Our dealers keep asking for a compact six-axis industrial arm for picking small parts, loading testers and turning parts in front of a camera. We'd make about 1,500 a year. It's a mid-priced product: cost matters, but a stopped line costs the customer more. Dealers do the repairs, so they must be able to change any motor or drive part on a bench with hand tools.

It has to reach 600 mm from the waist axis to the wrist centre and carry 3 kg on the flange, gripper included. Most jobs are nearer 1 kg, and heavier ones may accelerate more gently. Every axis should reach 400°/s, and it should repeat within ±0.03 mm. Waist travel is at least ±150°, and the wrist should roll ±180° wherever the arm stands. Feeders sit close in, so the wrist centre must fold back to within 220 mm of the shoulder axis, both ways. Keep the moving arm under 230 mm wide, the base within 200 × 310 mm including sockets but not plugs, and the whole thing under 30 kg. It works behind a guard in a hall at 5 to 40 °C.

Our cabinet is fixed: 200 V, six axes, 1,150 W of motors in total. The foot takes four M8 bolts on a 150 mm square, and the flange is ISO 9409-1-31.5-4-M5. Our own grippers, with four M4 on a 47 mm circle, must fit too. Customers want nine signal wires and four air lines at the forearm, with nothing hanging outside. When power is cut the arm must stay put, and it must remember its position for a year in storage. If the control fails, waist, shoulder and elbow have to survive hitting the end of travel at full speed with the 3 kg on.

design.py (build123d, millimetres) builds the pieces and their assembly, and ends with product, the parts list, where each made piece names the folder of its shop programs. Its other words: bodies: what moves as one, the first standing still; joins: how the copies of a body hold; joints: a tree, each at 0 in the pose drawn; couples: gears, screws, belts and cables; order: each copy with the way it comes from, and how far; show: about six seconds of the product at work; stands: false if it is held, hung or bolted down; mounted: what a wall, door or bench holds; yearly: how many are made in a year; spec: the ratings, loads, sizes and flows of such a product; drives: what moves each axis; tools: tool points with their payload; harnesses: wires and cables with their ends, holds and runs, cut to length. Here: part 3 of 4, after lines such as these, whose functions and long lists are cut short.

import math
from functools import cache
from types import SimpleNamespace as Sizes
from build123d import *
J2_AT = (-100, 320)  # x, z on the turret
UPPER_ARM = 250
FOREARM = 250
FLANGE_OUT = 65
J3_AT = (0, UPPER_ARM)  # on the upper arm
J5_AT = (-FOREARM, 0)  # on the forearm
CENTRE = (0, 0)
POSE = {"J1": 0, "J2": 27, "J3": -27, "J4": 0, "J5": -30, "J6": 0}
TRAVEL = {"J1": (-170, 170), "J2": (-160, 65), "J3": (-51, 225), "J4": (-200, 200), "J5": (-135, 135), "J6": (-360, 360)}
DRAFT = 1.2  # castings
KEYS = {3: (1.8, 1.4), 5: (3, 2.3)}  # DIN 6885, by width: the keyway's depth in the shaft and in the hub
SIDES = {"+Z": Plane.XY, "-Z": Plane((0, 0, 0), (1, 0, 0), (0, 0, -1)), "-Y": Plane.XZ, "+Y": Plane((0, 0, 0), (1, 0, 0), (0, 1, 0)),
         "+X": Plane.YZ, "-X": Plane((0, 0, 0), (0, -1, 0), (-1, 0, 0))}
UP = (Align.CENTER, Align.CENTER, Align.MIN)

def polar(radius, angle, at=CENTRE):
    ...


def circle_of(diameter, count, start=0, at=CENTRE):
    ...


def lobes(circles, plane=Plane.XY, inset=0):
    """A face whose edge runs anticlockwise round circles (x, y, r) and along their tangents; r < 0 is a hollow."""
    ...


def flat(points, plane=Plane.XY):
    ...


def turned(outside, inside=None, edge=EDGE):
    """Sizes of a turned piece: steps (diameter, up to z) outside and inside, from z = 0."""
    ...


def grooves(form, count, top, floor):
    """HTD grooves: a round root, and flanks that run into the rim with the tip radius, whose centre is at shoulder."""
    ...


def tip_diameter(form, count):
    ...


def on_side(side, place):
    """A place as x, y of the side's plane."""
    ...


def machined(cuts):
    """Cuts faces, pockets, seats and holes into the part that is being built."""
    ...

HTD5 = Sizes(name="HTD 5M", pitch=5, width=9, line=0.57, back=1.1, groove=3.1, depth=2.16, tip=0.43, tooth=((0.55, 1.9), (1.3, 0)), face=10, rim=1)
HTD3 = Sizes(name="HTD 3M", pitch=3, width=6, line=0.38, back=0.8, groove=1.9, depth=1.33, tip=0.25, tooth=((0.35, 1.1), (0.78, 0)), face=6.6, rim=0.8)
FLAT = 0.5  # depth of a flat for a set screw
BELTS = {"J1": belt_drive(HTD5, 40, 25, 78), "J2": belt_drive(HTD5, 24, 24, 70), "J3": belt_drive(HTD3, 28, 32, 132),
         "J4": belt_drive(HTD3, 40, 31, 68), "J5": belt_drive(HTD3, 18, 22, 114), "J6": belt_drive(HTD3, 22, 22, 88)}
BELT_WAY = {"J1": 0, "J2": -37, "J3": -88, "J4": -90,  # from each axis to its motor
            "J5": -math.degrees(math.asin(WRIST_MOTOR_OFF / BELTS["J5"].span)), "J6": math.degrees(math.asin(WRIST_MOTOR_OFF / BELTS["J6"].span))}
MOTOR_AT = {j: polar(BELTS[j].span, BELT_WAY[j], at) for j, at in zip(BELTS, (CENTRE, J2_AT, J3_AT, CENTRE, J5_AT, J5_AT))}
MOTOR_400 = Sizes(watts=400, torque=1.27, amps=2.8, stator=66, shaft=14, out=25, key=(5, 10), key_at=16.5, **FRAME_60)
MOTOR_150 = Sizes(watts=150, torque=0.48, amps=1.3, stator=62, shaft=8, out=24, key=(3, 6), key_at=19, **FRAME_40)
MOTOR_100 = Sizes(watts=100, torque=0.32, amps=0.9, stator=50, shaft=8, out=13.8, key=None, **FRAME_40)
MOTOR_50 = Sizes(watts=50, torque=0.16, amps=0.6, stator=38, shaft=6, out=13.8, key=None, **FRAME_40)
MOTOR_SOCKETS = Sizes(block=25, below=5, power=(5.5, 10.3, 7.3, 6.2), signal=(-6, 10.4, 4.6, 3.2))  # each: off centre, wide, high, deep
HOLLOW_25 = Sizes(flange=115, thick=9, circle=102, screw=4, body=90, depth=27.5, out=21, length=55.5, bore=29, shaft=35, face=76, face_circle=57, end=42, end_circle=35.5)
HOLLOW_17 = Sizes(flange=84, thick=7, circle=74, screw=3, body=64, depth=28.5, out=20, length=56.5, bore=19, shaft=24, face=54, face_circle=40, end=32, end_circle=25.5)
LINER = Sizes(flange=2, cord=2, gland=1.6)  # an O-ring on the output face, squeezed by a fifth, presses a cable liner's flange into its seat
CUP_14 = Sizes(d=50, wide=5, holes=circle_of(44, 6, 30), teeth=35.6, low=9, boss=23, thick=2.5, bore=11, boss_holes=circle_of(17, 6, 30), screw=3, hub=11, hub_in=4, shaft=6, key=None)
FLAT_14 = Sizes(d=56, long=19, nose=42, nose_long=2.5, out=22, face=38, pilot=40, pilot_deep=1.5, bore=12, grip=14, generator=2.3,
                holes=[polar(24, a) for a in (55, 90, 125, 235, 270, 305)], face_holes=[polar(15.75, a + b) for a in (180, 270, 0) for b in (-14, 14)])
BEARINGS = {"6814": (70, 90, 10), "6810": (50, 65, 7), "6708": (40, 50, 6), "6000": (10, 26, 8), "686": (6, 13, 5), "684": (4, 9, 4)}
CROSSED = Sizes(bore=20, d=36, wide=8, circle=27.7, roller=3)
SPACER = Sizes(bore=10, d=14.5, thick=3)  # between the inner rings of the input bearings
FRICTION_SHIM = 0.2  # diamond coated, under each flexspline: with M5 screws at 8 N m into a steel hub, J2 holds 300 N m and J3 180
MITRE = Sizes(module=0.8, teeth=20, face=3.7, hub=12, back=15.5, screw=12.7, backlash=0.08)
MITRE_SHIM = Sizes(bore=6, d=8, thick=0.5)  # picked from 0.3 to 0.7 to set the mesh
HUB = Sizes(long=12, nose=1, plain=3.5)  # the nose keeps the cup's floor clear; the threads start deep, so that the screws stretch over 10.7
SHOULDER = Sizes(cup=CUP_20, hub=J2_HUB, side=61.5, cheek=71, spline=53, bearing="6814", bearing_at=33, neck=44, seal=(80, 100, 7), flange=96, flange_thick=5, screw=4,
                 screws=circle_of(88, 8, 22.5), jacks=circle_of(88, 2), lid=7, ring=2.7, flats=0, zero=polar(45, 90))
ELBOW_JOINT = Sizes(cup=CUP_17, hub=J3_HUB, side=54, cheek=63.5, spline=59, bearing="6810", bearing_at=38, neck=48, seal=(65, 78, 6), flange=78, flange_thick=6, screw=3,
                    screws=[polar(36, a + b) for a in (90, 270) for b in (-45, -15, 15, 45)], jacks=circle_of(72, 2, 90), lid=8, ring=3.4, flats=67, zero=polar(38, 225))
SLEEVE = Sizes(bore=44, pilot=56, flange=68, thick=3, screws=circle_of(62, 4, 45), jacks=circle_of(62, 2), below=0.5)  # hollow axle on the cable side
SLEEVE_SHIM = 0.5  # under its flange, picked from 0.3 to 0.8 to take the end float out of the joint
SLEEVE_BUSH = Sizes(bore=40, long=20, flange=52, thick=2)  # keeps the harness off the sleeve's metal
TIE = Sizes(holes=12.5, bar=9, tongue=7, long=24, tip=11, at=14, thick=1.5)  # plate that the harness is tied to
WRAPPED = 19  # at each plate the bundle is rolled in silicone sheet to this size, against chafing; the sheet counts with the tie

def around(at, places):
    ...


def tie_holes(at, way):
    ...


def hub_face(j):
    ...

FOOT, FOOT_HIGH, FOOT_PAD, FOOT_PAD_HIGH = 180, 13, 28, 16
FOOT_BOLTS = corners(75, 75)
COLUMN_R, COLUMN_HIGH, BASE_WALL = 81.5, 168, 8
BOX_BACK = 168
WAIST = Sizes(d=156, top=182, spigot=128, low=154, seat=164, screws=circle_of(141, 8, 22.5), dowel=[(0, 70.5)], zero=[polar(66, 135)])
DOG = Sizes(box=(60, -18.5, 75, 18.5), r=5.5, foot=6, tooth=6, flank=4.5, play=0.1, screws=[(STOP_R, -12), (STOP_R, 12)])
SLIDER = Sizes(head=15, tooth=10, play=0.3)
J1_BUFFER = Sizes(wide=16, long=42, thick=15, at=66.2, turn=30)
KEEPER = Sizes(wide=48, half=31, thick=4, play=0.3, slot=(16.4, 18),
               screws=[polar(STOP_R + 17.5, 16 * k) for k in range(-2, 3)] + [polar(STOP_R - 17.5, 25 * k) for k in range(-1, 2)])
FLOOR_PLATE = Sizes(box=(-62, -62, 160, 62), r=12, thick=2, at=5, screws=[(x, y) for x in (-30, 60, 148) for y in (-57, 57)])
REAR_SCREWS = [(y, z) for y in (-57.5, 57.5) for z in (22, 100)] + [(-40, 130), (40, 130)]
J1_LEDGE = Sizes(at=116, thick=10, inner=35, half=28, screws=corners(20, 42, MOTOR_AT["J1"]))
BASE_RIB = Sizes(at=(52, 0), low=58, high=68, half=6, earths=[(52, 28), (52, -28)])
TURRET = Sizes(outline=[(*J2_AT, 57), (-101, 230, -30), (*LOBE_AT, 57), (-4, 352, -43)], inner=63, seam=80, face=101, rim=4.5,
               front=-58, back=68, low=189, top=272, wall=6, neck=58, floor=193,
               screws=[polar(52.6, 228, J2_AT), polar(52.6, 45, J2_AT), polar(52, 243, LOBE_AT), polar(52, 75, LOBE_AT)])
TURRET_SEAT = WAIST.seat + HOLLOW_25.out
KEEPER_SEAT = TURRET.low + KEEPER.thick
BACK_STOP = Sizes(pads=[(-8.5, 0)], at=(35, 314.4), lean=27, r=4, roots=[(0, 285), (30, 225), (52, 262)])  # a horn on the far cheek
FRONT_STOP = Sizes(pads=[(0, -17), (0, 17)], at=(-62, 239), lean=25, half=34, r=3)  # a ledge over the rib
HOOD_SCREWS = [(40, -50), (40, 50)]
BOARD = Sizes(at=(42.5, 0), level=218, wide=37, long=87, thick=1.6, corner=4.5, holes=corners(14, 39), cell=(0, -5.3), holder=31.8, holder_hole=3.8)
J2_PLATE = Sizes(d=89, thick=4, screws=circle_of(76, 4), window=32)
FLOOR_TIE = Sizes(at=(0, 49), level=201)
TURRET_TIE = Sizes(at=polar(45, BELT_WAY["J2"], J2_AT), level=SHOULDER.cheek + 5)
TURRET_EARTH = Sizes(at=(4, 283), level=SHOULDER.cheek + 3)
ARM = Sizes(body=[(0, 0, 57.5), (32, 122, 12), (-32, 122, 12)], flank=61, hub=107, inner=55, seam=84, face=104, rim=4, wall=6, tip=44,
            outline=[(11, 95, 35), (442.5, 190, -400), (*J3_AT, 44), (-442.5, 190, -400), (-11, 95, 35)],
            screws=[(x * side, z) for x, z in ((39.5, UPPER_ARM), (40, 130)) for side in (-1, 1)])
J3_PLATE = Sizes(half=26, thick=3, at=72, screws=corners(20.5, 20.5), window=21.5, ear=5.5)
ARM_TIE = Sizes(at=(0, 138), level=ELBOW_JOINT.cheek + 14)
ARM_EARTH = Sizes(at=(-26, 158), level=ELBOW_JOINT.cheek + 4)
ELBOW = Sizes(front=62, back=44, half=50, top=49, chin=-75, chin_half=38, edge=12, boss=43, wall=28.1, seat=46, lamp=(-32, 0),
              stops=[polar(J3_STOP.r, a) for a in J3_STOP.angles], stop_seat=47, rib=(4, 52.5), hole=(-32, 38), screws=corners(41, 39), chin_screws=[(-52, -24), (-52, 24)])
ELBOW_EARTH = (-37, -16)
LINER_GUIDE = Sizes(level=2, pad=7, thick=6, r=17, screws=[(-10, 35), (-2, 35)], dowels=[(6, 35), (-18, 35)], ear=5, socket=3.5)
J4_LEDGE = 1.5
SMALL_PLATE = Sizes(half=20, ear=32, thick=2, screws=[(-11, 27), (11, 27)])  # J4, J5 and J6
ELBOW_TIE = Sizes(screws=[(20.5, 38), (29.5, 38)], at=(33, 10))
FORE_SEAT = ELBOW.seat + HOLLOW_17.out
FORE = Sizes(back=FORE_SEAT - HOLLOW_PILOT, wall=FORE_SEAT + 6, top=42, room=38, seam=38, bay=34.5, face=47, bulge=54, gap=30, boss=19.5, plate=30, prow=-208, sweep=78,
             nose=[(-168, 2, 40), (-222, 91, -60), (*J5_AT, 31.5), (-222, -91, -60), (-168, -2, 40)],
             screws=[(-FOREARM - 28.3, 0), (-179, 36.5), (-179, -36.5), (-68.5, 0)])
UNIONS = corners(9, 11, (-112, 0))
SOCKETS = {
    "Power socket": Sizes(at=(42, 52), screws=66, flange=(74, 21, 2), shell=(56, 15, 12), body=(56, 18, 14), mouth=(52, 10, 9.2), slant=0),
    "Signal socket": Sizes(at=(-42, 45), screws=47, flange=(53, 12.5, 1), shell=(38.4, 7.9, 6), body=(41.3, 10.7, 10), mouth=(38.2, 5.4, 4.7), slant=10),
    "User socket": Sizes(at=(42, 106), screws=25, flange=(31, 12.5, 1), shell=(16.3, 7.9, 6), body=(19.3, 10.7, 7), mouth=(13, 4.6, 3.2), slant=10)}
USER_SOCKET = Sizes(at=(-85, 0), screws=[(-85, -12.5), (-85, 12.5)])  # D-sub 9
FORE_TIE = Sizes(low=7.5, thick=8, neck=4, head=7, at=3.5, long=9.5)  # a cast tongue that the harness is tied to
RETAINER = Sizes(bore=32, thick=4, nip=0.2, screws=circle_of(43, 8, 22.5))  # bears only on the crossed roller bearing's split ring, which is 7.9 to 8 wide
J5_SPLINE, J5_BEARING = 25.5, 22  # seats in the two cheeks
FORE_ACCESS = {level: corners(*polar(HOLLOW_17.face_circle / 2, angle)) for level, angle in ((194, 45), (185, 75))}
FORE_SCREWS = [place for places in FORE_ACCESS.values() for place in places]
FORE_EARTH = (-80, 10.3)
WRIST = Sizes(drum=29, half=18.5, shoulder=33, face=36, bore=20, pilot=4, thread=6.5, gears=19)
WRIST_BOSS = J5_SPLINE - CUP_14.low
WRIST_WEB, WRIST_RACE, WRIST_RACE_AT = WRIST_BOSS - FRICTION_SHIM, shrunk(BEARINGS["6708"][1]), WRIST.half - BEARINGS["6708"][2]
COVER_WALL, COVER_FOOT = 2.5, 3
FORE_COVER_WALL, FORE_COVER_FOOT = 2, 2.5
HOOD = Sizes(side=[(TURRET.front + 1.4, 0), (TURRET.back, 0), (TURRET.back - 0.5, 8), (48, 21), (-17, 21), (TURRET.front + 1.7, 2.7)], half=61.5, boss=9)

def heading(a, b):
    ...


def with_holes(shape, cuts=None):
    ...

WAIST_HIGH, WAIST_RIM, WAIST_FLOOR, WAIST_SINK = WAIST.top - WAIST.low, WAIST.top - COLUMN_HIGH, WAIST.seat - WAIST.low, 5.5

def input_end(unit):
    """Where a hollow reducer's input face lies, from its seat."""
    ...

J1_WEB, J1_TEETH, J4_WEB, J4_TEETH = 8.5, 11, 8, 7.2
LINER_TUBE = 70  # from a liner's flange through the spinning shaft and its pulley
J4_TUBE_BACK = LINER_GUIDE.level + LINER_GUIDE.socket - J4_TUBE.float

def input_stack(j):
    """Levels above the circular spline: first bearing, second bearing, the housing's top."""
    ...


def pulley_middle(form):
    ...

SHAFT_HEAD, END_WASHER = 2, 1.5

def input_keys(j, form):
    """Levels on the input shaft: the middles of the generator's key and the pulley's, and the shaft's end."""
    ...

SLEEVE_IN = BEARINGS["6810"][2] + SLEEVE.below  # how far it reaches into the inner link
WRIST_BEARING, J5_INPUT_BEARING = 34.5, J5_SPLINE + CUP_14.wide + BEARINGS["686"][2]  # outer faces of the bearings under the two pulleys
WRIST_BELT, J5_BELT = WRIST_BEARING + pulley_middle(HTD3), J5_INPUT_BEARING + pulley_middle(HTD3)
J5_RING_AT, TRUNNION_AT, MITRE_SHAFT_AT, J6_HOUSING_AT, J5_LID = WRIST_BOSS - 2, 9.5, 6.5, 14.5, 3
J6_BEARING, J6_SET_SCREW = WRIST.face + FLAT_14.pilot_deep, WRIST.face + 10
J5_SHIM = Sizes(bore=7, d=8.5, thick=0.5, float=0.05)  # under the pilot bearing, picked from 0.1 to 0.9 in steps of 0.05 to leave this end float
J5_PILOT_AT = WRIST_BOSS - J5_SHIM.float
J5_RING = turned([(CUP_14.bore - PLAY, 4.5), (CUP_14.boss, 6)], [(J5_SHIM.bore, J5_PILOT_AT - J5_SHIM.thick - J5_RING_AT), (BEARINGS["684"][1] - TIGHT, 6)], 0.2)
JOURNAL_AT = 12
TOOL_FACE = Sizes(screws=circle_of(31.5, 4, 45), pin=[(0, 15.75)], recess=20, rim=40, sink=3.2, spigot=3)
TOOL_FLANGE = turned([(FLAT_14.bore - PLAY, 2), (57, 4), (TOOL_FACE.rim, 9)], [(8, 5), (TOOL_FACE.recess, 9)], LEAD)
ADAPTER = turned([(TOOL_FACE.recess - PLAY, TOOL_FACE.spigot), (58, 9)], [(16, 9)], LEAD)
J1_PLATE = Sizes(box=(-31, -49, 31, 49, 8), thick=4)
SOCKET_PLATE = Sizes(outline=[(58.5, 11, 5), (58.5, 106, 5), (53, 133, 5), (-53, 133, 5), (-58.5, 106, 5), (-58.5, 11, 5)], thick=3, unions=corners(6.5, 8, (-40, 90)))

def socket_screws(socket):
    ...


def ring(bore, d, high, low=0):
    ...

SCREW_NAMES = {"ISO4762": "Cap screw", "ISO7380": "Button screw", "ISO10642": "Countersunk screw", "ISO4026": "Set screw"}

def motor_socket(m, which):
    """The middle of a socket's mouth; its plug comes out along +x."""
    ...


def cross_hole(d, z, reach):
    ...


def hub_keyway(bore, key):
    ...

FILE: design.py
def make_pulley(form, count, bore, flanges, key, screwed):  # the belt's middle lies on z = 0; with one flange, the belt slides on from the end
    d, half = tip_diameter(form, count), form.face / 2
    with BuildPart() as pulley:
        Cylinder(d / 2, form.face)
        machined({"+Z": [grooves(form, count, half, -half)]})
        add([ring(0, d + 3, -half, -half - form.rim), ring(0, d + 3, half + form.rim, half)][:flanges])
        add(ring(0, (1.5 if key else 1.35) * bore, -half, -pulley_middle(form)))
        Hole(bore / 2)
        if key:
            add(hub_keyway(bore, key).rotate(Axis.Z, 90 * screwed), mode=Mode.SUBTRACT)
        if screwed:
            add(cross_hole(set_screw(form)[0], 0, d), mode=Mode.SUBTRACT)
    return pulley.part


def set_screw(form):
    return (4, 6) if form is HTD5 else (3, 4)


def along_belt(b, s, out):
    """The point s along the loop from the top of the driven pulley, and so far outside the pitch line."""
    run, a = b.span * math.cos(b.lean), math.degrees(b.lean)
    wrap, s = b.r2 * (math.pi - 2 * b.lean), s % (b.teeth * b.form.pitch)
    if s < run:
        return polar(s, -a, polar(b.r1 + out, 90 - a))
    if s < run + wrap:
        return polar(b.r2 + out, 90 - a - math.degrees((s - run) / b.r2), (b.span, 0))
    if s < 2 * run + wrap:
        return polar(s - run - wrap, 180 + a, polar(b.r2 + out, a - 90, (b.span, 0)))
    return polar(b.r1 + out, a - 90 - math.degrees((s - 2 * run - wrap) / b.r1))


def first_tooth(b):
    return b.r1 * (math.pi / 2 - b.lean)


def make_belt(b):
    f = b.form
    tooth = [(-u, deep) for u, deep in f.tooth[::-1]] + list(f.tooth)
    inside = [(*along_belt(b, first_tooth(b) + k * f.pitch + u, 0.05 - f.line - deep), 0) for k in range(b.teeth) for u, deep in tooth]
    with BuildPart() as belt:
        band = Face(lobes([(0, 0, b.r1 + f.back), (b.span, 0, b.r2 + f.back)]).outer_wire(), [Wire.make_polygon(inside)])
        extrude(Pos(0, 0, -f.width / 2) * band, f.width, dir=(0, 0, 1), clean=False)
    return belt.part


def make_mitre_gear():  # the cones' apex is the origin
    g = MITRE
    cone = g.module * g.teeth / math.sqrt(2)  # also the radius of the spur gear that the teeth follow
    base, small = cone * math.cos(math.radians(20)), 1 - g.face / cone

    def involute(radius):
        angle = math.acos(min(base / radius, 1))
        return math.tan(angle) - angle

    def on_back(high, part=1):
        return (cone + high) / math.sqrt(2) * part, (cone - high) / math.sqrt(2) * part

    def flank(high, side, part):
        half = (math.pi * g.module / 2 - g.backlash) / (2 * cone) + involute(cone) - involute(cone + high)
        r, z = on_back(high, part)
        return (*polar(r, math.degrees(side * half * math.sqrt(2))), z)

    highs, root = [g.module * k for k in (-1.6, -0.6, 0, 0.5, 1)], -1.25 * g.module
    tooth = Solid.make_loft([Wire.make_polygon([(flank(h, 0, part)[0], flank(h, side, part)[1], flank(h, 0, part)[2]) for side in (1, -1) for h in highs[::side]]) for part in (small + 0.01, 0.99)], True)
    with BuildPart() as gear:
        revolve(flat([(3, on_back(root, small)[1]), on_back(root, small), on_back(root), (g.hub / 2, cone * math.sqrt(2) - g.hub / 2), (g.hub / 2, g.back), (3, g.back)], Plane.XZ), Axis.Z)
        add([tooth.rotate(Axis.Z, 360 * k / g.teeth) for k in range(g.teeth)])
        add(cross_hole(3, g.screw, g.hub), mode=Mode.SUBTRACT)
    return gear.part


def d_shape(long, wide, slant, r=2.5):
    x, y = wide / 2 - r, long / 2 - r
    short = y - 2 * x * math.tan(math.radians(slant))
    return [(x, y, r), (-x, short, r), (-x, -short, r), (x, -y, r)]


def make_socket(s):
    nose, top, back = d_shape(*s.shell[:2], s.slant), s.flange[2] + s.shell[2], Plane.XY.offset(-s.body[2])
    with BuildPart() as socket:
        with BuildSketch():
            RectangleRounded(s.flange[1], s.flange[0], 1.8)
        extrude(amount=s.flange[2])
        extrude(lobes(nose), top)
        extrude(lobes(nose, Plane.XY.offset(top), 0.8), -2, mode=Mode.SUBTRACT)
        extrude(lobes(d_shape(*s.body[:2], s.slant), back), s.body[2])
        with BuildSketch(back):
            RectangleRounded(s.mouth[1], s.mouth[0], 0.2)
        extrude(amount=s.mouth[2], mode=Mode.SUBTRACT)
        with Locations(*socket_screws(s)):
            Hole(1.6)
    return socket.part


JACK_POST = Sizes(flats=4.75, high=5.8, thread=5, bore=2.85, deep=4.5)  # takes a plug's 4-40 UNC locking screw


def make_jack_post():
    p = JACK_POST
    with BuildPart() as piece:
        with BuildSketch():
            RegularPolygon(p.flats / 2, 6, major_radius=False)
        extrude(amount=p.high)
        add(ring(0, 3, 1, -p.thread))
        add(ring(0, p.bore, p.high, p.high - p.deep), mode=Mode.SUBTRACT)
    return piece.part


def make_pad(long, wide, thick):
    with BuildPart() as block:
        Box(long, wide, thick, align=UP)
    return block.part


def make_sleeve_bush():
    b = SLEEVE_BUSH
    return with_holes(turned([(SLEEVE.bore, b.long - b.thick), (b.flange, b.long)], [(b.bore, b.long)], 0.8))


UNION = Sizes(thread=5, barb=10, hexagon=5, high=9)  # the barb takes a hose of 2 bore


def make_air_union():
    with BuildPart() as union:
        with BuildSketch():
            RegularPolygon(5, 6, major_radius=False)
        extrude(amount=UNION.hexagon)
        add([ring(0, 9, UNION.high - 1.5, 1), ring(0, 7.5, UNION.high, 2), ring(0, 6, 1, -UNION.thread)])
        revolve(flat([(0, 0), (1.15, 0), (1.15, 2.5 - UNION.barb), (1.45, 2.5 - UNION.barb), (1, -UNION.barb), (0, -UNION.barb)], Plane.XZ), Axis.Z)
        add([ring(0, 1.5, 1, -UNION.barb), ring(0, 4, UNION.high)], mode=Mode.SUBTRACT)
    return union.part


LAMP = Sizes(d=16, high=11, lens=14, dome=6, thread=8, stem=9.5)
BUFFER_FLOOR = 1
BUFFER = turned([(18, 7)], [(6.2, BUFFER_FLOOR), (10.1, 7)])


def make_lamp_body():
    with BuildPart() as body:
        add([ring(0, LAMP.d, LAMP.high), ring(0, LAMP.thread, 1, -LAMP.stem)])
        chamfer(body.edges().sort_by(Axis.Z)[-1], 0.8)
    return body.part


def make_lamp_lens():
    with BuildPart() as lens:
        add(ring(0, LAMP.lens, LAMP.high + LAMP.dome, LAMP.high))
        fillet(lens.edges().sort_by(Axis.Z)[-1], LAMP.dome - 0.5)
    return lens.part


# ---------------------------------------------------------------- the links in their pose
ANCHOR = Sizes(long=30, washer=1.6)  # the M8 bolts go 12 deep into the table that the foot stands on, at 18 N m
ON_BASE = Pos(0, 0, ANCHOR.long - ANCHOR.washer - FOOT_PAD_HIGH)
ON_TURRET = ON_BASE * Rot(0, 0, POSE["J1"])
ON_ARM = ON_TURRET * Pos(J2_AT[0], 0, J2_AT[1]) * Rot(0, POSE["J2"], 0)
ON_ELBOW = ON_ARM * Pos(0, 0, UPPER_ARM) * Rot(0, POSE["J3"], 0)
ON_FOREARM = ON_ELBOW * Rot(-POSE["J4"], 0, 0)
ON_WRIST = ON_FOREARM * Pos(-FOREARM, 0, 0) * Rot(0, POSE["J5"], 0)
ON_FLANGE = ON_WRIST * Rot(-POSE["J6"], 0, 0)
LINKS = {"base": ON_BASE, "turret": ON_TURRET, "upper arm": ON_ARM, "elbow": ON_ELBOW, "forearm": ON_FOREARM, "wrist": ON_WRIST, "flange": ON_FLANGE}


def frame(link, side, place=CENTRE, level=0):
    """A place on one side of a link, with z pointing out of that side."""
    return LINKS[link] * SIDES[side].location * Pos(*on_side(side, place), level)


def lift(level, turn=0):
    return Location((0, 0, level), (0, 0, turn))


FLIP = Rot(180, 0, 0)


def point(where, *at):
    return [round(v, 3) + 0 for v in (where * Pos(*at)).position]


def way(where, *along):
    return [round(v, 5) + 0 for v in (where * Pos(*(along or (0, 0, 1)))).position - where.position]


# ---------------------------------------------------------------- fitting, step by step from the base out
# Cap screws are class 12.9. Every screw in a drive, every set screw and the trunnion gets medium thread locker; the covers' screws get none.
# The reducers are packed with grease; circular splines, input housings, hubs, the flexspline rings' pilots and the J6 unit get liquid gasket
# J1 to J3 are zeroed on their gauge pins; then J4 by a level on the forearm's milled top, J5 on the flange's face and J6 on its pin hole.
PLACES, BODIES, SCREWS, JOINS, ORDER, JOINTS, COUPLES, MOTORS = {}, {"base": []}, {}, [], [], [], [], {}


def copy_of(piece, body, where):
    PLACES.setdefault(piece, []).append(where)
    BODIES.setdefault(body, []).append(f"{piece}-{len(PLACES[piece])}")
    return BODIES[body][-1]


def step(steps, names, where, travel):
    """They come along where's z, from above, or from below if travel is negative; or by a list of moves, from their place outward."""
    if isinstance(travel, list):
        steps.append({"put": names, "path": [way(where, *move) for move in travel]})
    else:
        steps.append({"put": names, **({"from": way(where, 0, 0, math.copysign(1, travel)), "travel": abs(travel)} if steps else {})})


def put(steps, piece, body, where, travel=40, joined=None, by="press"):
    name = copy_of(piece, body, where)
    step(steps, [name], where, travel)
    if joined:
        JOINS.append([name, joined, by])
    return name


def put_group(steps, name, inner, where, travel):
    steps.append({"group": name, "steps": inner})
    step(steps, ["@" + name], where, travel)


def put_screws(steps, d, length, body, where, places=(CENTRE,), standard="ISO4762", travel=0):
    piece = f"{SCREW_NAMES[standard]} M{d}x{length}"
    SCREWS[piece] = standard, d, length
    step(steps, [copy_of(piece, body, where * Pos(*place)) for place in places], where, travel or length + 2)


def put_set_screw(steps, body, where, shaft, size=(3, 3)):
    put_screws(steps, *size, body, where * Rot(0, 90, 0) * lift(shaft / 2 - FLAT + size[1]), standard="ISO4026", travel=20)


def put_bearing(steps, name, where, outer, inner, travel=30):
    """outer, inner: the body that each ring turns with, and the copy that it is pressed into or onto, if any."""
    rings = [copy_of(f"Bearing {name} {which} ring", body, where) for which, (body, _) in (("outer", outer), ("inner", inner))]
    JOINS.extend([copy, seat_in, "press"] for copy, (_, seat_in) in zip(rings, (outer, inner)) if seat_in)
    step(steps, rings, where, travel)


def put_key(steps, body, where, shaft, key):
    """On the shaft's +x side."""
    put(steps, "Key {0}x{0}x{1}".format(*key), body, where * Rot(0, 90, 0) * lift(shaft / 2 - KEYS[key[0]][0]), 6)


PULLEYS = {}


def put_pulley(steps, body, where, form, count, bore, flanges=1, key=None, screwed=True):
    piece = f"{'Open pulley' if flanges == 1 else 'Pulley'} {form.pitch}M {count} teeth bore {bore}"
    PULLEYS[piece] = form, count, bore, flanges, key, screwed
    name = put(steps, piece, body, where, 25)
    if screwed:
        put_set_screw(steps, body, where, bore, set_screw(form))
    return name


def hinge(name, on, moves, where, turn=1):
    ends = {"range": [end - POSE[name] for end in TRAVEL[name]]} if name in TRAVEL else {}
    JOINTS.append({"name": name, "type": "hinge", "on": on, "moves": moves, "at": point(where), "axis": way(where, 0, 0, turn), **ends})


def reducer(joint, on, where, ratio, between, turn=1):
    hinge(f"{joint} input", on, f"{joint} input", where, turn)
    COUPLES.append({"follows": f"{joint} input", "drive": joint, "ratio": ratio, "between": between, "unit": True})


def belt_frame(joint, link, side, axis):
    """On the driven axis, with x toward the motor."""
    return frame(link, side, axis) * lift(0, heading(on_side(side, axis), on_side(side, MOTOR_AT[joint])))

def fit_motor(joint, link, side, axis, m, plate, level, belt_level, driven, sockets, behind=False, travel=130, flanges=2):
    """A motor on its plate, with pulley and belt. plate: name, thickness, turn, slots, screw length; behind: it comes in tail last.
    The belt hangs between the flanges of the motor's pulley and slides onto the open one; with one flange here, the motor enters the belt."""
    b, rotor, steps = BELTS[joint], f"{joint} rotor", []
    name, thick, turn, slots, long = plate
    face, run = frame(link, side, MOTOR_AT[joint], level), belt_frame(joint, link, side, axis)
    shaft = run * Pos(b.span, 0) * lift(0, 90 - math.degrees(b.lean + (first_tooth(b) - b.span * math.cos(b.lean)) / b.r2))
    case = [copy_of(f"Servo {m.watts} W {part}", link, face * lift(0, sockets)) for part in ("stator", "brake", "encoder")]
    turning = copy_of(f"Servo {m.watts} W rotor", rotor, shaft * lift(level))
    step(steps, [*case, turning], face, 0)
    put(steps, name, link, face * lift(0, turn))
    put_screws(steps, m.screw, 2 * m.screw + 2, link, face * lift(thick, sockets), circle_of(m.circle, 4, 45), "ISO7380" if m.screw == 3 else "ISO4762")
    if m.key:
        put_key(steps, rotor, shaft * lift(level + m.key_at, 90), m.shaft, m.key)
    pulley = put_pulley(steps, rotor, shaft * lift(belt_level), b.form, b.driver, m.shaft, flanges, m.key)
    belt = copy_of(f"{joint} belt", link, run * lift(belt_level))
    (steps if flanges == 2 else ORDER).append({"put": [belt], "in_place": "wound"})  # slack; the motor is drawn back before its screws are tightened
    put_group(ORDER, f"{joint} motor", steps, face, -travel if behind else travel)
    put_screws(ORDER, 4, long, link, face * lift(0, turn) * FLIP if behind else face * lift(thick, turn), [(x, -y if behind else y) for x, y in slots], "ISO7380" if long == 8 else "ISO4762")
    hinge(rotor, link, rotor, face * lift(-5))
    COUPLES.append({"follows": rotor, "drive": "cross shaft" if joint == "J6" else f"{joint} input", "between": [pulley, driven], "belt": belt})
    MOTORS[joint] = Sizes(sizes=m, stator=case[0], encoder=case[2], rotor=turning, where=face * lift(0, sockets))


def hollow_unit(steps, joint, u, on, moves, where, spin, web, long):
    """A hollow reducer with its pulley."""
    names = [copy_of(f"{joint} reducer housing", on, where), copy_of(f"{joint} reducer output", moves, where * lift(0, POSE[joint])), copy_of(f"{joint} reducer input", f"{joint} input", spin)]
    step(steps, names, where, 70)
    put(steps, f"{joint} pulley", f"{joint} input", spin * lift(input_end(u) - web), -20)
    put_screws(steps, 3, long, f"{joint} input", spin * lift(input_end(u) - web) * FLIP, circle_of(u.end_circle, 6))
    hinge(joint, on, moves, where * lift(12))
    reducer(joint, on, where, -50, [names[2], names[1]])


def fit_slider(steps, turret):
    under = frame("turret", "-Z", CENTRE, -KEEPER_SEAT)
    for side in (1, -1):
        put(steps, "J1 buffer", "turret", under * lift(-J1_BUFFER.thick, side * J1_BUFFER.turn) * Pos(J1_BUFFER.at, 0), 30, turret, "glue")  # by its outer end
    put(steps, "Stop slider", "turret", under * lift(-SLIDER.head), 30)
    put(steps, "Slider keeper", "turret", under, 20)
    put_screws(steps, 5, 16, "turret", under * lift(KEEPER.thick), KEEPER.screws, "ISO10642", 25)


def fit_waist():
    u, seat_at, steps = HOLLOW_25, ON_BASE * lift(WAIST.seat), []
    put(ORDER, "Base", "base", ON_BASE)
    put(ORDER, "Dowel pin", "base", ON_BASE * Pos(*WAIST.dowel[0], COLUMN_HIGH - 5.5), 15, "Base-1")
    put(ORDER, "Waist ring", "base", ON_BASE * lift(WAIST.low))
    put_screws(ORDER, 5, 18, "base", ON_BASE * lift(WAIST.top - WAIST_SINK), WAIST.screws, travel=26)
    front = ON_BASE * lift(WAIST.top, 180)
    put(ORDER, "Stop dog", "base", front * lift(-DOG.foot), 15)
    put_screws(ORDER, 5, 12, "base", front, DOG.screws, "ISO10642")
    hollow_unit(steps, "J1", u, "base", "turret", seat_at, seat_at, J1_WEB, 12)
    put_group(ORDER, "J1 reducer", steps, seat_at, 70)
    put_screws(ORDER, 4, 16, "base", seat_at * lift(u.thick), circle_of(u.circle, 12, 15), travel=28)
    fit_motor("J1", "base", "+Z", CENTRE, MOTOR_400, ("J1 motor plate", J1_PLATE.thick, 0, around(polar(-BELTS["J1"].span, 0), J1_LEDGE.screws), 12),
              J1_LEDGE.at - J1_PLATE.thick, WAIST.seat + input_end(u) - 2.5, "J1 pulley-1", 180, behind=True, travel=145, flanges=1)
    put(ORDER, "J1 liner O-ring", "turret", ON_TURRET * lift(TURRET_SEAT + LINER.gland / 2), 15)
    put(ORDER, "J1 liner", "turret", ON_TURRET * lift(TURRET_SEAT + LINER.gland - LINER_TUBE), 80)
    steps = []
    turret = put(steps, "Turret", "turret", ON_TURRET)
    nose = ON_TURRET * Pos(FRONT_STOP.at[0], 0, FRONT_STOP.at[1]) * Rot(0, FRONT_STOP.lean - 90, 0)
    horn = ON_TURRET * Pos(BACK_STOP.at[0], TURRET.seam, BACK_STOP.at[1]) * Rot(0, -BACK_STOP.lean, 0) * Rot(-DRAFT, 0, 0) * lift(0, 90)
    for piece, face, places in (("Stop pad", nose, FRONT_STOP.pads), ("Back stop pad", horn, BACK_STOP.pads)):
        for place in places:
            put(steps, piece, "turret", face * Pos(*place), 20, turret, "glue")
    fit_slider(steps, turret)
    put_group(ORDER, "turret", steps, ON_TURRET, 40)
    put_screws(ORDER, 4, 16, "turret", ON_TURRET * lift(TURRET.floor), circle_of(u.face_circle, 12, 15), travel=100)
    fit_tie_plate("turret floor", "turret")


def fit_cup_joint(joint, j, fork, link, casting, axis, stops=()):
    """J2 and J3: the link goes between the cheeks, then stub housing, sleeve, reducer and input go in from the sides."""
    near, far, own, cup = frame(fork, "-Y", axis), frame(fork, "+Y", axis), frame(link, "-Y"), j.cup
    spin, fast, steps = belt_frame(joint, fork, "-Y", axis), f"{joint} input", []
    stub, sleeve, shaft = f"{joint} stub housing", f"Cable sleeve-{len(PLACES.get('Cable sleeve', [])) + 1}", f"{joint} input shaft-1"
    body = put(steps, casting, link, LINKS[link])
    put(steps, f"{joint} flexspline hub", link, own * lift(hub_face(j) - HUB.long), 50)
    put_screws(steps, j.hub.screw, j.hub.screw_long, link, own * lift(hub_face(j) - HUB.nose), j.hub.screws, "ISO10642", 50)
    put_bearing(steps, j.bearing, near * lift(j.bearing_at), (link, body), (fork, None), 40)  # the sleeve's shim keeps the inner ring against the stub's shoulder
    put(steps, f"{joint} oil seal", link, near * lift(j.side - j.seal[2] - 0.5), 20, body)
    put_bearing(steps, "6810", far * lift(j.side - SLEEVE_IN), (link, body), (fork, sleeve))
    for where in stops:
        put(steps, "Stop buffer", link, where, 20)
        put_screws(steps, 6, 10, link, where * lift(BUFFER_FLOOR))
    put_group(ORDER, link, steps, ON_ARM, 150)
    put(ORDER, stub, fork, near * lift(j.bearing_at), 60)
    put_screws(ORDER, j.screw, 12, fork, near * lift(j.cheek + j.flange_thick), j.screws, travel=30)
    put(ORDER, "Sleeve shim", fork, far * lift(j.cheek), 30)
    put(ORDER, "Cable sleeve", fork, far * lift(j.side - SLEEVE_IN), 50)
    put_screws(ORDER, 3, 10, fork, far * lift(j.cheek + SLEEVE_SHIM + SLEEVE.thick), SLEEVE.screws, "ISO7380", 30)
    put(ORDER, "Sleeve bush", fork, far * lift(j.cheek + SLEEVE_SHIM + SLEEVE.thick + SLEEVE_BUSH.thick - SLEEVE_BUSH.long), 30, sleeve)
    boss = j.spline - cup.low
    put(ORDER, f"{joint} friction shim", link, own * lift(boss - FRICTION_SHIM), 60)
    flexspline = put(ORDER, f"{joint} flexspline", link, own * lift(j.spline), 60)
    put(ORDER, f"{joint} flexspline ring", link, own * lift(boss - 3), 60)
    put_screws(ORDER, cup.screw, 18, link, own * lift(boss + cup.thick + j.ring), cup.boss_holes, travel=60)
    put(ORDER, f"{joint} circular spline", fork, near * lift(j.spline))
    lid, (first, second, top), form, steps, inner = j.spline + cup.wide, input_stack(j), BELTS[joint].form, [], []
    housing = put(steps, f"{joint} input housing", fork, near * lift(lid))
    put_bearing(steps, "6000", near * lift(lid + first), (fork, housing), (fast, shaft), -25)
    put(steps, "Spacer ring", fast, spin * lift(lid + second - SPACER.thick), 15)
    put_bearing(steps, "6000", near * lift(lid + second), (fork, housing), (fast, shaft), 15)
    head, (generator_key, pulley_key, _) = spin * lift(j.spline - cup.hub_in - SHAFT_HEAD), input_keys(j, form)
    put(inner, f"{joint} input shaft", fast, head)
    put_key(inner, fast, head * lift(generator_key), cup.shaft, cup.key)
    generator = put(inner, f"{joint} wave generator", fast, spin * lift(j.spline), 50)
    put_group(steps, f"{joint} generator", inner, spin, -45)
    middle = lid + top + pulley_middle(form)
    put_key(steps, fast, head * lift(pulley_key), cup.shaft, cup.key)
    pulley = put_pulley(steps, fast, spin * lift(middle), form, BELTS[joint].driven, cup.shaft, key=cup.key, screwed=False)
    put(steps, "Large washer M4", fast, spin * lift(middle + form.face / 2), 10)
    put_screws(steps, 4, 8, fast, spin * lift(middle + form.face / 2 + END_WASHER), standard="ISO7380")
    put_group(ORDER, f"{joint} input", steps, near, 50)
    put_screws(ORDER, 3, 20, fork, near * lift(lid + j.lid), cup.holes, travel=50)
    hinge(joint, fork, link, far)
    reducer(joint, fork, near * lift(lid + second), -80, [generator, flexspline], -1)
    return middle, pulley


def small_plate(turn):
    return "Small motor plate", SMALL_PLATE.thick, turn, SMALL_PLATE.screws, 8


def fit_shoulder_and_elbow():
    belt = fit_cup_joint("J2", SHOULDER, "turret", "upper arm", "Upper arm", J2_AT)
    fit_motor("J2", "turret", "-Y", J2_AT, MOTOR_400, ("J2 motor plate", J2_PLATE.thick, 0, J2_PLATE.screws, 10), SHOULDER.cheek, *belt, 0)
    belt = fit_cup_joint("J3", ELBOW_JOINT, "upper arm", "elbow", "Elbow", J3_AT, [frame("elbow", side, place, ELBOW.stop_seat) for side in ("-Y", "+Y") for place in ELBOW.stops])
    fit_motor("J3", "upper arm", "-Y", J3_AT, MOTOR_150, ("J3 motor plate", J3_PLATE.thick, 0, J3_PLATE.screws, 10), J3_PLATE.at, *belt, -45)


def fit_forearm():
    u, seat_at, steps = HOLLOW_17, frame("elbow", "-X", CENTRE, ELBOW.seat), []
    hollow_unit(steps, "J4", u, "elbow", "forearm", seat_at, belt_frame("J4", "elbow", "-X", CENTRE) * lift(ELBOW.seat), J4_WEB, 12)
    put_group(ORDER, "J4 reducer", steps, seat_at, 70)
    put_screws(ORDER, 3, 12, "elbow", seat_at * lift(u.thick), circle_of(u.circle, 12, 15), travel=25)
    level = -J4_LEDGE - SMALL_PLATE.thick
    fit_motor("J4", "elbow", "-X", CENTRE, MOTOR_100, small_plate(90), level, level + WRIST_BELT - FORE.plate, "J4 pulley-1", 90, behind=True, travel=70)
    wall = frame("forearm", "-X", CENTRE, FORE.wall)
    face, back, steps = frame("forearm", "-X", CENTRE, FORE_SEAT), frame("elbow", "+X", CENTRE, LINER_GUIDE.level), []
    put(ORDER, "J4 liner O-ring", "forearm", face * lift(LINER.gland / 2), 15)
    mouth = put(steps, "J4 liner mouth", "forearm", face * lift(LINER.gland))
    put(steps, "J4 liner", "forearm", frame("forearm", "-X", CENTRE, -J4_TUBE_BACK), -10, mouth)
    put_group(ORDER, "J4 liner", steps, face, 80)
    step(ORDER, [copy_of("Forearm", "forearm", ON_FOREARM)], wall, 30)
    put_screws(ORDER, 3, 12, "forearm", wall, FORE_SCREWS, travel=[(0, 0, 26), (-75, 0, 0)])  # handed in from the side, driven through the front wall
    for level, places in FORE_ACCESS.items():
        put_screws(ORDER, 5, 5, "forearm", frame("forearm", "-X", CENTRE, level), places, "ISO4026", 110)
    for place in LINER_GUIDE.dowels:
        put(ORDER, "Dowel pin", "elbow", back * Pos(*place, -5), 60, "Elbow-1")
    put(ORDER, "J4 liner guide", "elbow", back, 60)
    put_screws(ORDER, 3, 12, "elbow", back * lift(LINER_GUIDE.thick), LINER_GUIDE.screws, "ISO7380", 60)


def fit_wrist():
    near, far, own, cup = frame("forearm", "-Y", J5_AT), frame("forearm", "+Y", J5_AT), frame("wrist", "-Y"), CUP_14
    wide, steps, inner = BEARINGS["686"][2], [], []
    body = put(steps, "Wrist", "wrist", ON_WRIST)
    journal = put(inner, "Wrist journal", "forearm", near * lift(JOURNAL_AT))
    put_bearing(inner, "6708", own * lift(WRIST_RACE_AT), ("wrist", body), ("forearm", journal), -15)
    put_group(steps, "journal", inner, near, 15)  # it drops into the heated casting, so no force passes the balls
    put_group(ORDER, "wrist", steps, frame("wrist", "-X"), 80)
    # the far cheek: crossed roller bearing, trunnion and the cross shaft of J6
    put(ORDER, "Wrist collar", "wrist", far * lift(WRIST.half), 30)
    put_bearing(ORDER, "crossed roller", far * lift(J5_BEARING), ("forearm", "Forearm-1"), ("wrist", "Wrist trunnion-1"))
    cross, steps, inner = belt_frame("J6", "forearm", "+Y", J5_AT), [], []
    trunnion = put(steps, "Wrist trunnion", "wrist", far * lift(TRUNNION_AT))
    seats = ("wrist", trunnion), ("cross shaft", "Cross shaft-1")
    put_bearing(steps, "686", far * lift(MITRE.back + MITRE_SHIM.thick), *seats, -20)
    put(inner, "Cross shaft", "cross shaft", cross * lift(MITRE_SHAFT_AT))
    driver = put(inner, "Mitre gear", "cross shaft", cross, -20)
    put_set_screw(inner, "cross shaft", cross * lift(MITRE.screw), cup.shaft)
    put(inner, "Mitre shim", "cross shaft", cross * lift(MITRE.back))
    put_group(steps, "cross shaft", inner, far, -45)  # a tube backs the first bearing's inner ring; the second is then pressed on by both rings
    put_bearing(steps, "686", far * lift(WRIST_BEARING - wide), *seats, 20)
    put_group(ORDER, "trunnion", steps, far, 45)
    put(ORDER, "Bearing retainer", "forearm", far * lift(J5_BEARING + CROSSED.wide), 25)
    put_screws(ORDER, 3, 10, "forearm", far * lift(J5_BEARING + CROSSED.wide + RETAINER.thick), RETAINER.screws, "ISO7380", 25)
    pulley_6 = put_pulley(ORDER, "cross shaft", cross * lift(WRIST_BELT), HTD3, BELTS["J6"].driven, cup.shaft)  # last: it covers the trunnion's hexagon
    # the near cheek: the reducer of J5
    put(ORDER, "J5 friction shim", "wrist", own * lift(WRIST_WEB))
    flexspline, steps = put(ORDER, "J5 flexspline", "wrist", own * lift(J5_SPLINE)), []
    pilot = put(steps, "J5 flexspline ring", "wrist", own * lift(J5_RING_AT))
    put(steps, "J5 pilot shim", "wrist", own * lift(J5_PILOT_AT - J5_SHIM.thick), 10)
    put_bearing(steps, "684", own * lift(J5_PILOT_AT), ("wrist", pilot), ("J5 input", None), 10)  # the shaft's end floats in it
    put_group(ORDER, "J5 pilot", steps, near, 40)
    put_screws(ORDER, 3, 10, "wrist", own * lift(J5_RING_AT + J5_RING.length), cup.boss_holes, "ISO7380", 35)  # low heads, clear of the generator's hub
    put(ORDER, "J5 circular spline", "forearm", near * lift(J5_SPLINE))
    spin, lid, steps, inner = belt_frame("J5", "forearm", "-Y", J5_AT), J5_SPLINE + cup.wide, [], []
    housing = put(steps, "J5 input housing", "forearm", near * lift(lid))
    put_bearing(steps, "686", near * lift(J5_INPUT_BEARING - wide), ("forearm", housing), ("J5 input", "J5 input shaft-1"), -15)
    put(inner, "J5 input shaft", "J5 input", spin * lift(WRIST_BOSS))
    generator = put(inner, "J5 wave generator", "J5 input", spin * lift(J5_SPLINE), -20)
    put_set_screw(inner, "J5 input", spin * lift(J5_SPLINE - cup.hub_in / 2), cup.shaft)
    put_group(steps, "J5 generator", inner, near, -30)
    pulley_5 = put_pulley(steps, "J5 input", spin * lift(J5_BELT), HTD3, BELTS["J5"].driven, cup.shaft)
    put_group(ORDER, "J5 input", steps, near, 35)
    put_screws(ORDER, 3, 14, "forearm", near * lift(lid + J5_LID), cup.holes, travel=25)
    hinge("J5", "forearm", "wrist", far * lift(J5_BEARING + 4))
    reducer("J5", "forearm", near * lift(J5_INPUT_BEARING - 2), -80, [generator, flexspline], -1)
    hinge("cross shaft", "wrist", "cross shaft", far * lift(J5_BEARING + 4))
    # the nose: mitre gear, reducer of J6 and the flange
    nose, out, u, steps, inner = frame("wrist", "-X"), frame("flange", "-X"), FLAT_14, [], []
    spin = nose * lift(0, 180 / MITRE.teeth + POSE["J5"] + BELT_WAY["J6"])
    housing = put(steps, "J6 input housing", "wrist", nose * lift(J6_HOUSING_AT))
    seats = ("wrist", housing), ("J6 input", "J6 input shaft-1")
    put_bearing(steps, "686", nose * lift(MITRE.back + MITRE_SHIM.thick), *seats, -15)
    put(inner, "J6 input shaft", "J6 input", spin * lift(MITRE_SHAFT_AT))
    driven = put(inner, "Mitre gear", "J6 input", spin, -20)
    put_set_screw(inner, "J6 input", spin * lift(MITRE.screw), cup.shaft)
    put(inner, "Mitre shim", "J6 input", spin * lift(MITRE.back))
    put_group(steps, "J6 shaft", inner, nose, -50)
    put_bearing(steps, "686", nose * lift(J6_BEARING - wide), *seats, 20)
    generator = put(steps, "J6 wave generator", "J6 input", spin * lift(WRIST.face), 20)
    put_set_screw(steps, "J6 input", spin * lift(J6_SET_SCREW), cup.shaft)
    put_group(ORDER, "J6 input", steps, nose, 45)
    names = [copy_of("J6 reducer housing", "wrist", nose * lift(WRIST.face)), copy_of("J6 reducer output", "flange", out * lift(WRIST.face))]
    step(ORDER, names, nose, 30)
    put_screws(ORDER, 3, 20, "wrist", nose * lift(WRIST.face + u.grip), u.holes, travel=30)
    put(ORDER, "Dust ring", "wrist", nose * lift(WRIST.face + u.long), 15, names[0])
    put(ORDER, "Tool flange", "flange", out * lift(FLANGE_OUT - TOOL_FLANGE.length), 15)
    put_screws(ORDER, 3, 8, "flange", out * lift(FLANGE_OUT - TOOL_FACE.sink), u.face_holes, travel=15)
    steps = []
    adapter = put(steps, "Tool adapter", "flange", out * lift(FLANGE_OUT - TOOL_FACE.spigot))
    put(steps, "Dowel pin", "flange", out * Pos(*TOOL_FACE.pin[0], FLANGE_OUT - 5), -15, adapter)
    put_group(ORDER, "adapter", steps, out, 15)
    put_screws(ORDER, 5, 12, "flange", out * lift(FLANGE_OUT - TOOL_FACE.spigot + ADAPTER.length), TOOL_FACE.screws, "ISO10642")
    hinge("J6", "wrist", "flange", nose * lift(WRIST.face + 16))
    reducer("J6", "wrist", nose * lift(J6_BEARING - 10), -50, [generator, names[1]])
    COUPLES.append({"follows": "cross shaft", "drive": "J6 input", "ratio": -1, "between": [driver, driven]})
    fit_motor("J5", "forearm", "-Y", J5_AT, MOTOR_50, small_plate(0), FORE.plate, J5_BELT, pulley_5, 90, travel=95)
    fit_motor("J6", "forearm", "+Y", J5_AT, MOTOR_50, small_plate(0), FORE.plate, WRIST_BELT, pulley_6, 0, travel=95)


TIE_PLATES = {"base": frame("base", "-Z", BASE_RIB.at, -BASE_RIB.low) * lift(0, 180),
              "turret floor": frame("turret", "+Z", FLOOR_TIE.at, FLOOR_TIE.level) * lift(0, -90),
              "turret": frame("turret", "+Y", TURRET_TIE.at, TURRET_TIE.level) * lift(0, -BELT_WAY["J2"]),
              "upper arm": frame("upper arm", "+Y", ARM_TIE.at, ARM_TIE.level) * lift(0, 90)}
LOCK_WASHER = 0.5
RING_LUG = 0.8
EARTHS = {  # the link, and the spot face with x the way that the wire leaves
    "inlet": ("base", frame("base", "-Z", BASE_RIB.earths[0], -BASE_RIB.low)),
    "earth_base": ("base", frame("base", "-Z", BASE_RIB.earths[1], -BASE_RIB.low)),
    "earth_turret": ("turret", frame("turret", "+Y", TURRET_EARTH.at, TURRET_EARTH.level) * lift(0, 195)),
    "earth_arm": ("upper arm", frame("upper arm", "+Y", ARM_EARTH.at, ARM_EARTH.level) * lift(0, -60)),
    "earth_elbow": ("elbow", frame("elbow", "+X", ELBOW_EARTH, ELBOW.back)),
    "earth_forearm": ("forearm", frame("forearm", "-Y", FORE_EARTH, FORE.plate) * lift(0, 90))}
REAR = frame("base", "+X", CENTRE, BOX_BACK + SOCKET_PLATE.thick)
ROOF = frame("forearm", "+Z", CENTRE, FORE.top)
LAMP_AT = frame("elbow", "+Z", ELBOW.lamp, ELBOW.top - 0.5)


def fit_tie_plate(name, link):
    put(ORDER, "Tie plate", link, TIE_PLATES[name], 120)
    put_screws(ORDER, 3, 6, link, TIE_PLATES[name] * lift(TIE.thick), tie_holes(CENTRE, 0), "ISO7380", 120)


def fit_panel(steps, link, face, sockets, unions):
    for name, place in sockets.items():
        put(steps, name, link, face * Pos(*place), 25)
        step(steps, [copy_of("Jack post", link, face * Pos(*at, SOCKETS[name].flange[2])) for at in around(place, socket_screws(SOCKETS[name]))], face, 10)
    step(steps, [copy_of("Air union", link, face * Pos(*place)) for place in unions], face, 15)


def fit_electrics():
    fit_tie_plate("base", "base")
    for link, where in EARTHS.values():
        put(ORDER, "Toothed lock washer", link, where, 70)
        put(ORDER, "Earth screw", link, where * lift(LOCK_WASHER + RING_LUG), 70)
    fit_tie_plate("turret", "turret")
    fit_tie_plate("upper arm", "upper arm")
    where = frame("elbow", "+X", CENTRE, ELBOW.back)
    put(ORDER, "Elbow tie plate", "elbow", where)
    put_screws(ORDER, 3, 6, "elbow", where * lift(TIE.thick), ELBOW_TIE.screws, "ISO7380")
    where = frame("turret", "+Z", BOARD.at, BOARD.level)
    put(ORDER, "Battery board", "turret", where, 70)
    put_screws(ORDER, 3, 6, "turret", where * lift(BOARD.thick), BOARD.holes, "ISO7380", 70)
    step(ORDER, [copy_of("Lamp body", "elbow", LAMP_AT), copy_of("Lamp lens", "elbow", LAMP_AT)], LAMP_AT, 20)
    JOINS.append(["Lamp lens-1", "Lamp body-1", "glue"])  # potted, as the lamp is sold
    steps = []
    put(steps, "Socket plate", "base", REAR * lift(-SOCKET_PLATE.thick))
    fit_panel(steps, "base", REAR, {name: s.at for name, s in SOCKETS.items()}, SOCKET_PLATE.unions)
    fit_panel(ORDER, "forearm", ROOF, {"User socket": USER_SOCKET.at}, UNIONS)
    put_group(ORDER, "socket plate", steps, REAR, 45)
    put_screws(ORDER, 4, 8, "base", REAR, REAR_SCREWS, "ISO7380")


def fit_covers():
    arm_side = frame("upper arm", "-Y", CENTRE, ARM.seam)
    for name, link, where, places in (
            ("Turret belt cover", "turret", frame("turret", "-Y", CENTRE, TURRET.seam), TURRET.screws),
            ("Turret cable cover", "turret", frame("turret", "+Y", CENTRE, TURRET.seam), [(x, -z) for x, z in TURRET.screws]),
            ("Upper arm cover", "upper arm", arm_side, ARM.screws),
            ("Upper arm cover", "upper arm", frame("upper arm", "+Y", CENTRE, ARM.seam) * lift(0, 180), ARM.screws),
            ("Elbow cover", "elbow", frame("elbow", "+X", CENTRE, ELBOW.back), ELBOW.screws)):
        put(ORDER, name, link, where)
        put_screws(ORDER, 4, 10, link, where * lift(COVER_FOOT), places, "ISO7380", 45)
    for side in ("-Y", "+Y"):
        where = frame("forearm", side, CENTRE, FORE.seam)
        put(ORDER, "Forearm cover", "forearm", where, [(0, 0, 7.5), (-60, 0, 0), (0, 0, 20)])
        put_screws(ORDER, 3, 8, "forearm", where * lift(FORE_COVER_FOOT), FORE.screws, "ISO7380", 25)
    put_screws(ORDER, 4, 6, "elbow", frame("elbow", "-Z", CENTRE, -ELBOW.chin - 1), ELBOW.chin_screws)  # they close the threads for a user's bracket
    put(ORDER, "Turret hood", "turret", ON_TURRET * lift(TURRET.top), [(15, 0, 25), (130, 0, 30)])
    put_screws(ORDER, 4, 30, "turret", ON_TURRET * lift(TURRET.top + HOOD.side[3][1]), HOOD_SCREWS, "ISO7380")
    where = frame("base", "-Z", CENTRE, -FLOOR_PLATE.at)
    put(ORDER, "Floor plate", "base", where, 15)
    put_screws(ORDER, 4, 8, "base", where * lift(FLOOR_PLATE.thick), FLOOR_PLATE.screws, "ISO7380")
    for x, y in FOOT_BOLTS:
        where, path = ON_BASE * Pos(x, y, FOOT_PAD_HIGH), [(0, 0, ANCHOR.long + 2), (0, y, 0)]
        put(ORDER, "Washer M8", "base", where, path)
        put_screws(ORDER, 8, ANCHOR.long, "base", where * lift(ANCHOR.washer), travel=path)


fit_waist()
fit_shoulder_and_elbow()
fit_forearm()
fit_wrist()
fit_electrics()
fit_covers()


# ---------------------------------------------------------------- wiring
# The cabinet holds the amplifiers, the brake relays and the two-channel stop circuit, which cuts motor power and lets the brakes close.
#   200 V three-phase, one amplifier a motor: power socket, U V W PE each; J1 and J2 2.8 A (8.4 peak), J3 1.3 A (3.9), J4 0.9 A (2.7), J5 and J6 0.6 A (1.8)
#   earth: the power socket's own lead to a screw in the base, and from a second screw an AWG18 wire to a screw in each link, 0.04 ohm to the forearm
#   24 V, 1.8 A, one relay output a brake: signal socket, a pair each, 0.3 A; the lamp's pair, 17 mA, is on while the motors are
#   5 V, 0.6 A: signal socket to the battery board, from there 0.1 A to each encoder; its data go back on a twisted pair to its amplifier
#   3.6 V, 0.6 mA: the board's cell to each encoder
#   nine user wires, 30 V 1 A, and four air tubes, 6 bar: from the socket plate to the forearm's top
# Every wire is fine-stranded and insulated for 600 V. The encoders' supply and data are screened, and the screens are earthed in the cabinet.
def on(link, *points):
    return [point(LINKS[link], *p) for p in points]


def plug(copy, by, where, at=(0, 0, 0), out=(0, 0, -1)):
    return {"on": copy, "by": by, "at": point(where, *at), "out": way(where, *out), "row": way(where, 0, 1, 0)}


def panel_plug(name, copy, by, where):
    return plug(f"{name}-{copy}", by, where, (0, 0, -SOCKETS[name].body[2]))


def tie(number, where):
    return {"tie": f"Tie plate-{number}", "at": point(where, TIE.at, 0, TIE.thick + WRAPPED / 2), "along": way(where, 1, 0, 0)}


ENDS = {"power": panel_plug("Power socket", 1, "Mini-Fit 2x12", REAR * Pos(*SOCKETS["Power socket"].at)),
        "signal": panel_plug("Signal socket", 1, "JST PHD 2x18", REAR * Pos(*SOCKETS["Signal socket"].at)),
        "user_in": panel_plug("User socket", 1, "JST GH 9", REAR * Pos(*SOCKETS["User socket"].at)),
        "user_out": panel_plug("User socket", 2, "JST GH 9", ROOF * Pos(*USER_SOCKET.at)),
        "board": {"board": "Battery board-1", "ref": "J1"},
        "lamp": plug("Lamp body-1", "lead", LAMP_AT, (0, 0, -LAMP.stem))}


def earth_ring(name):
    where = EARTHS[name][1]
    return {"on": f"Earth screw-{list(EARTHS).index(name) + 1}", "by": "ring M4", "at": point(where, 0, 0, LOCK_WASHER), "out": way(where, 1, 0, 0), "row": way(where)}


def flex(gauge, colour):
    return f"AWG{gauge} PTFE flex {colour} 600 V"


def screened(size, d, start, end, cores):
    return {"kind": f"{size} screened twisted PTFE flex torsion robot cable", "d": d, "from": start, "to": end,
            "cores": [[net, str(a), str(b), colour, amps] for net, a, b, colour, amps in cores]}


BONDED = list(EARTHS)[1:]  # the rings between the first and the last have a barrel for two wires
ENDS.update({name: earth_ring(name) for name in BONDED})
WIRES = [["LAMP+", "signal.34", "lamp.1", flex(28, "orange"), 0.02], ["LAMP-", "signal.35", "lamp.2", flex(28, "grey"), 0.02],
         *[[f"USER{pin}", f"user_in.{pin}", f"user_out.{pin}", flex(26, "violet"), 1] for pin in range(1, 10)],
         *[["PE", f"{a}.1", f"{b}.1", flex(18, "green-yellow")] for a, b in zip(BONDED, BONDED[1:])]]
CABLES = [screened("2x0.2", 2.6, "signal", "board", [("5V_IN", 31, 1, "red", 0.6), ("0V", 32, 2, "black", 0.6), ("SCREEN", 33, 27, "grey", 0)])]

def wire_motors():
    for k, (joint, motor) in enumerate(MOTORS.items()):
        m, power, encoder = motor.sizes, f"motor{k + 1}", f"encoder{k + 1}"
        for name, by, which in ((power, "Micro-Fit 2x3", MOTOR_SOCKETS.power), (encoder, "JST GH 7", MOTOR_SOCKETS.signal)):
            ENDS[name] = {**plug(motor.encoder, by, motor.where, motor_socket(m, which), (1, 0, 0)), "keyed": f"marker sleeve {joint}"}
        gauge = {400: 22, 150: 24, 100: 26, 50: 26}[m.watts]
        for pin, (phase, colour) in enumerate(zip("UVW", ("red", "white", "black")), 1):
            WIRES.append([f"{joint}_{phase}", f"power.{4 * k + pin}", f"{power}.{pin}", flex(gauge, colour), m.amps])
        WIRES.append(["PE", f"power.{4 * k + 4}", f"{power}.4", flex(gauge, "green-yellow")])
        for pin, pole in enumerate("+-", 1):
            WIRES.append([f"{joint}_BRAKE{pole}", f"signal.{5 * k + pin}", f"{power}.{4 + pin}", flex(28, "yellow"), 0.3])
        supply = (("+5V", "red", 0.1), ("0V", "black", 0.1), ("BAT", "pink", 0.001), ("SCREEN", "grey", 0))
        data = ((f"{joint}_DATA+", "blue", 0.02), (f"{joint}_DATA-", "white", 0.02), ("SCREEN", "grey", 0))
        CABLES.append(screened("3x0.08", 2.1, "board", encoder, [(net, 2 + 4 * k + pin, pin, *core) for pin, (net, *core) in enumerate(supply, 1)]))
        CABLES.append(screened("2x0.08", 2, "signal", encoder, [(net, 2 + 5 * k + pin, 4 + pin, *core) for pin, (net, *core) in enumerate(data, 1)]))


def pipe_air():
    for k, (inlet, outlet) in enumerate(zip(SOCKET_PLATE.unions, UNIONS), 1):
        ENDS[f"air_in{k}"] = plug(f"Air union-{k}", "fitting", REAR, (*inlet, -UNION.barb))
        ENDS[f"air_out{k}"] = plug(f"Air union-{k + len(UNIONS)}", "fitting", ROOF, (*outlet, -UNION.barb))
        CABLES.append({"kind": "PU hose 3x2", "d": 3, "from": f"air_in{k}", "to": f"air_out{k}"})  # it goes 5 further at each end, over the barb


wire_motors()
pipe_air()
HOLDS = {"base": tie(2, TIE_PLATES["base"]), "floor": tie(1, TIE_PLATES["turret floor"]), "turret": tie(3, TIE_PLATES["turret"]), "arm": tie(4, TIE_PLATES["upper arm"]),
         "elbow": {"tie": "Elbow tie plate-1", "at": point(ON_ELBOW, ELBOW.back + TIE.thick + WRAPPED / 2, *ELBOW_TIE.at), "along": way(ON_ELBOW, 0, 0, 1)},
         "forearm": {"tie": "Forearm-1", "at": point(ON_FOREARM, -FORE.wall - FORE_TIE.at, 0, 0), "along": way(ON_FOREARM, 1, 0, 0),
                     "after": "Tool adapter-1"}}  # tied before the wrist motors go in
# The tails to the socket plate are left loose, so that it can be taken off. Where it crosses a joint the bundle is loose and greased, and is tied at mid-travel.
# J4 twists it most: it lies on the axis for 135, filling a third of the liner, and goes on in half a coil round it under the elbow cover.
# That makes 640 degrees a metre; the hoses bear 670, the screened pairs 950 and the single wires 2000.
RUNS = [
    ["power", 175, *on("base", (125, 43, 50), (85, 41, 42), (62, 12, 44)), "base"],
    ["signal", 185, *on("base", (135, -43, 45), (85, -41, 42), (62, -12, 44)), "base"],
    ["user_in", 200, *on("base", (150, 43, 98), (110, 43, 70), (80, 36, 56), (66, 10, 48)), "base"],
    *[[f"air_in{k}", 190, *on("base", (140, y - 1, z - 3), (100, y - 2, z - 22), (76, y + 6, z - 38), (60, -8, 48)), "base"] for k, (y, z) in enumerate(SOCKET_PLATE.unions, 1)],
    ["motor1", 70, *on("base", (68, -5, 20), (60, -2, 42)), "base"],
    ["encoder1", 70, *on("base", (70, 6, 20), (60, 2, 42)), "base"],
    ["base", 270, *on("base", (10, 0, 60), (0, 0, 100), (0, 0, 150)), *on("turret", (0, 0, 190), (0, 12, 207)), "floor"],
    ["floor", 95, *on("turret", (10, 50, 222), (30, 44, 238), (32.5, 24, 236)), "board"],
    ["floor", 100, *on("turret", (10, 50, 226), (36, 48, 250), (36, 34, 256)), "motor2"],
    ["floor", 88, *on("turret", (8, 50, 226), (28, 44, 243), (29, 32, 245)), "encoder2"],
    ["floor", 115, *on("turret", (-3, 55, 222), (-16, 76, 246), (-36, 84, 271)), "turret"],
    ["turret", 262, *on("turret", (-80, 85, 305), (-98, 66, 319)), *on("upper arm", (0, 40, 0), (0, 20, 30), (0, 40, 70), (0, 70, 92), (0, 85, 112)), "arm"],
    ["motor3", 140, *on("upper arm", (-20, 28, 72), (-12, 56, 88), (-6, 82, 108)), "arm"],
    ["encoder3", 175, *on("upper arm", (-19, 28, 81), (-14, 56, 98), (-27, 78, 118), (-27, 86, 143), (-9, 88, 150)), "arm"],
    ["arm", 262, *on("upper arm", (-6, 88, 215), (-8, 78, 243), (0, 56, 252)), *on("elbow", (14, 40, -3), (28, 34, -13), (42, 33, -17), (53, 33, -7)), "elbow"],
    ["elbow", 80, *on("elbow", (62, 34, -8), (74, 28, -8), (81, 14, -4)), "motor4"],
    ["elbow", 85, *on("elbow", (60, 30, -12), (70, 16, -14), (78, 0, -12)), "encoder4"],
    ["elbow", 125, *on("elbow", (52, 24, 20), (38, 18, 24), (20, 20, 34), (0, 19, 36), (-18, 8, 36)), "lamp"],
    ["elbow", 310, *on("elbow", (55, 22, 30), (54, -2, 36), (55, -24, 33), (64, -38, 20), (77, -38, 5), (83, -23, -2), (76, -7, -1), (58, 0, 0), (30, 0, 0), (4, 0, 0), (-40, 0, 0)), "forearm"],
    *[["forearm", -55 - x, *on("forearm", (-90, y / 3, 8), (x + 6, y, 18)), f"air_out{k}"] for k, (x, y) in enumerate(UNIONS, 1)],
    ["forearm", 40, *on("forearm", (-84, 0, 14)), "user_out"],
    ["forearm", 70, *on("forearm", (-86, 16, 10), (-104, 30, 20)), "motor5"],
    ["forearm", 60, *on("forearm", (-85, 18, 6), (-98, 32, 13)), "encoder5"],
    ["forearm", 85, *on("forearm", (-86, -16, 10), (-108, -32, 14)), "motor6"],
    ["forearm", 85, *on("forearm", (-86, -16, 14), (-110, -32, 22)), "encoder6"],
    ["earth_base", 60, *on("base", (74, -22, 52), (66, -6, 47)), "base"],
    ["earth_turret", 100, *on("turret", (-26, 78, 293), (-48, 84, 312), (-64, 88, 311), (-65, 88, 297)), "turret"],
    ["earth_arm", 85, *on("upper arm", (-10, 72, 186), (2, 76, 178), (0, 84, 152)), "arm"],
    ["earth_elbow", 90, *on("elbow", (50, -10, -20), (57, 14, -21), (59, 28, -10)), "elbow"],
    ["earth_forearm", 65, *on("forearm", (-81, -24, 31), (-85, -14, 20), (-85, -5, 6)), "forearm"],
]
HARNESSES = [{"name": "Arm harness", "after": "Air union-8", "ends": ENDS, "holds": HOLDS, "runs": RUNS, "wires": WIRES, "cables": CABLES},
             {"name": "Earth lead", "after": "Air union-8",
              "ends": {"socket": plug("Power socket-1", "lead", REAR * Pos(*SOCKETS["Power socket"].at), (7.5, -20, -SOCKETS["Power socket"].body[2])),
                       "earth": earth_ring("inlet")},
              "runs": [["socket", 145, *on("base", (135, 52, 26), (105, 53, 24), (86, 50, 40), (78, 32, 55)), "earth"]],
              "wires": [["PE", "socket.1", "earth.1", "AWG18 PTFE green-yellow 600 V"]]}]


# ---------------------------------------------------------------- list of pieces
PAINTED, MOULDED = "#e4e6e2 paint", "#e4e6e2 plastic"
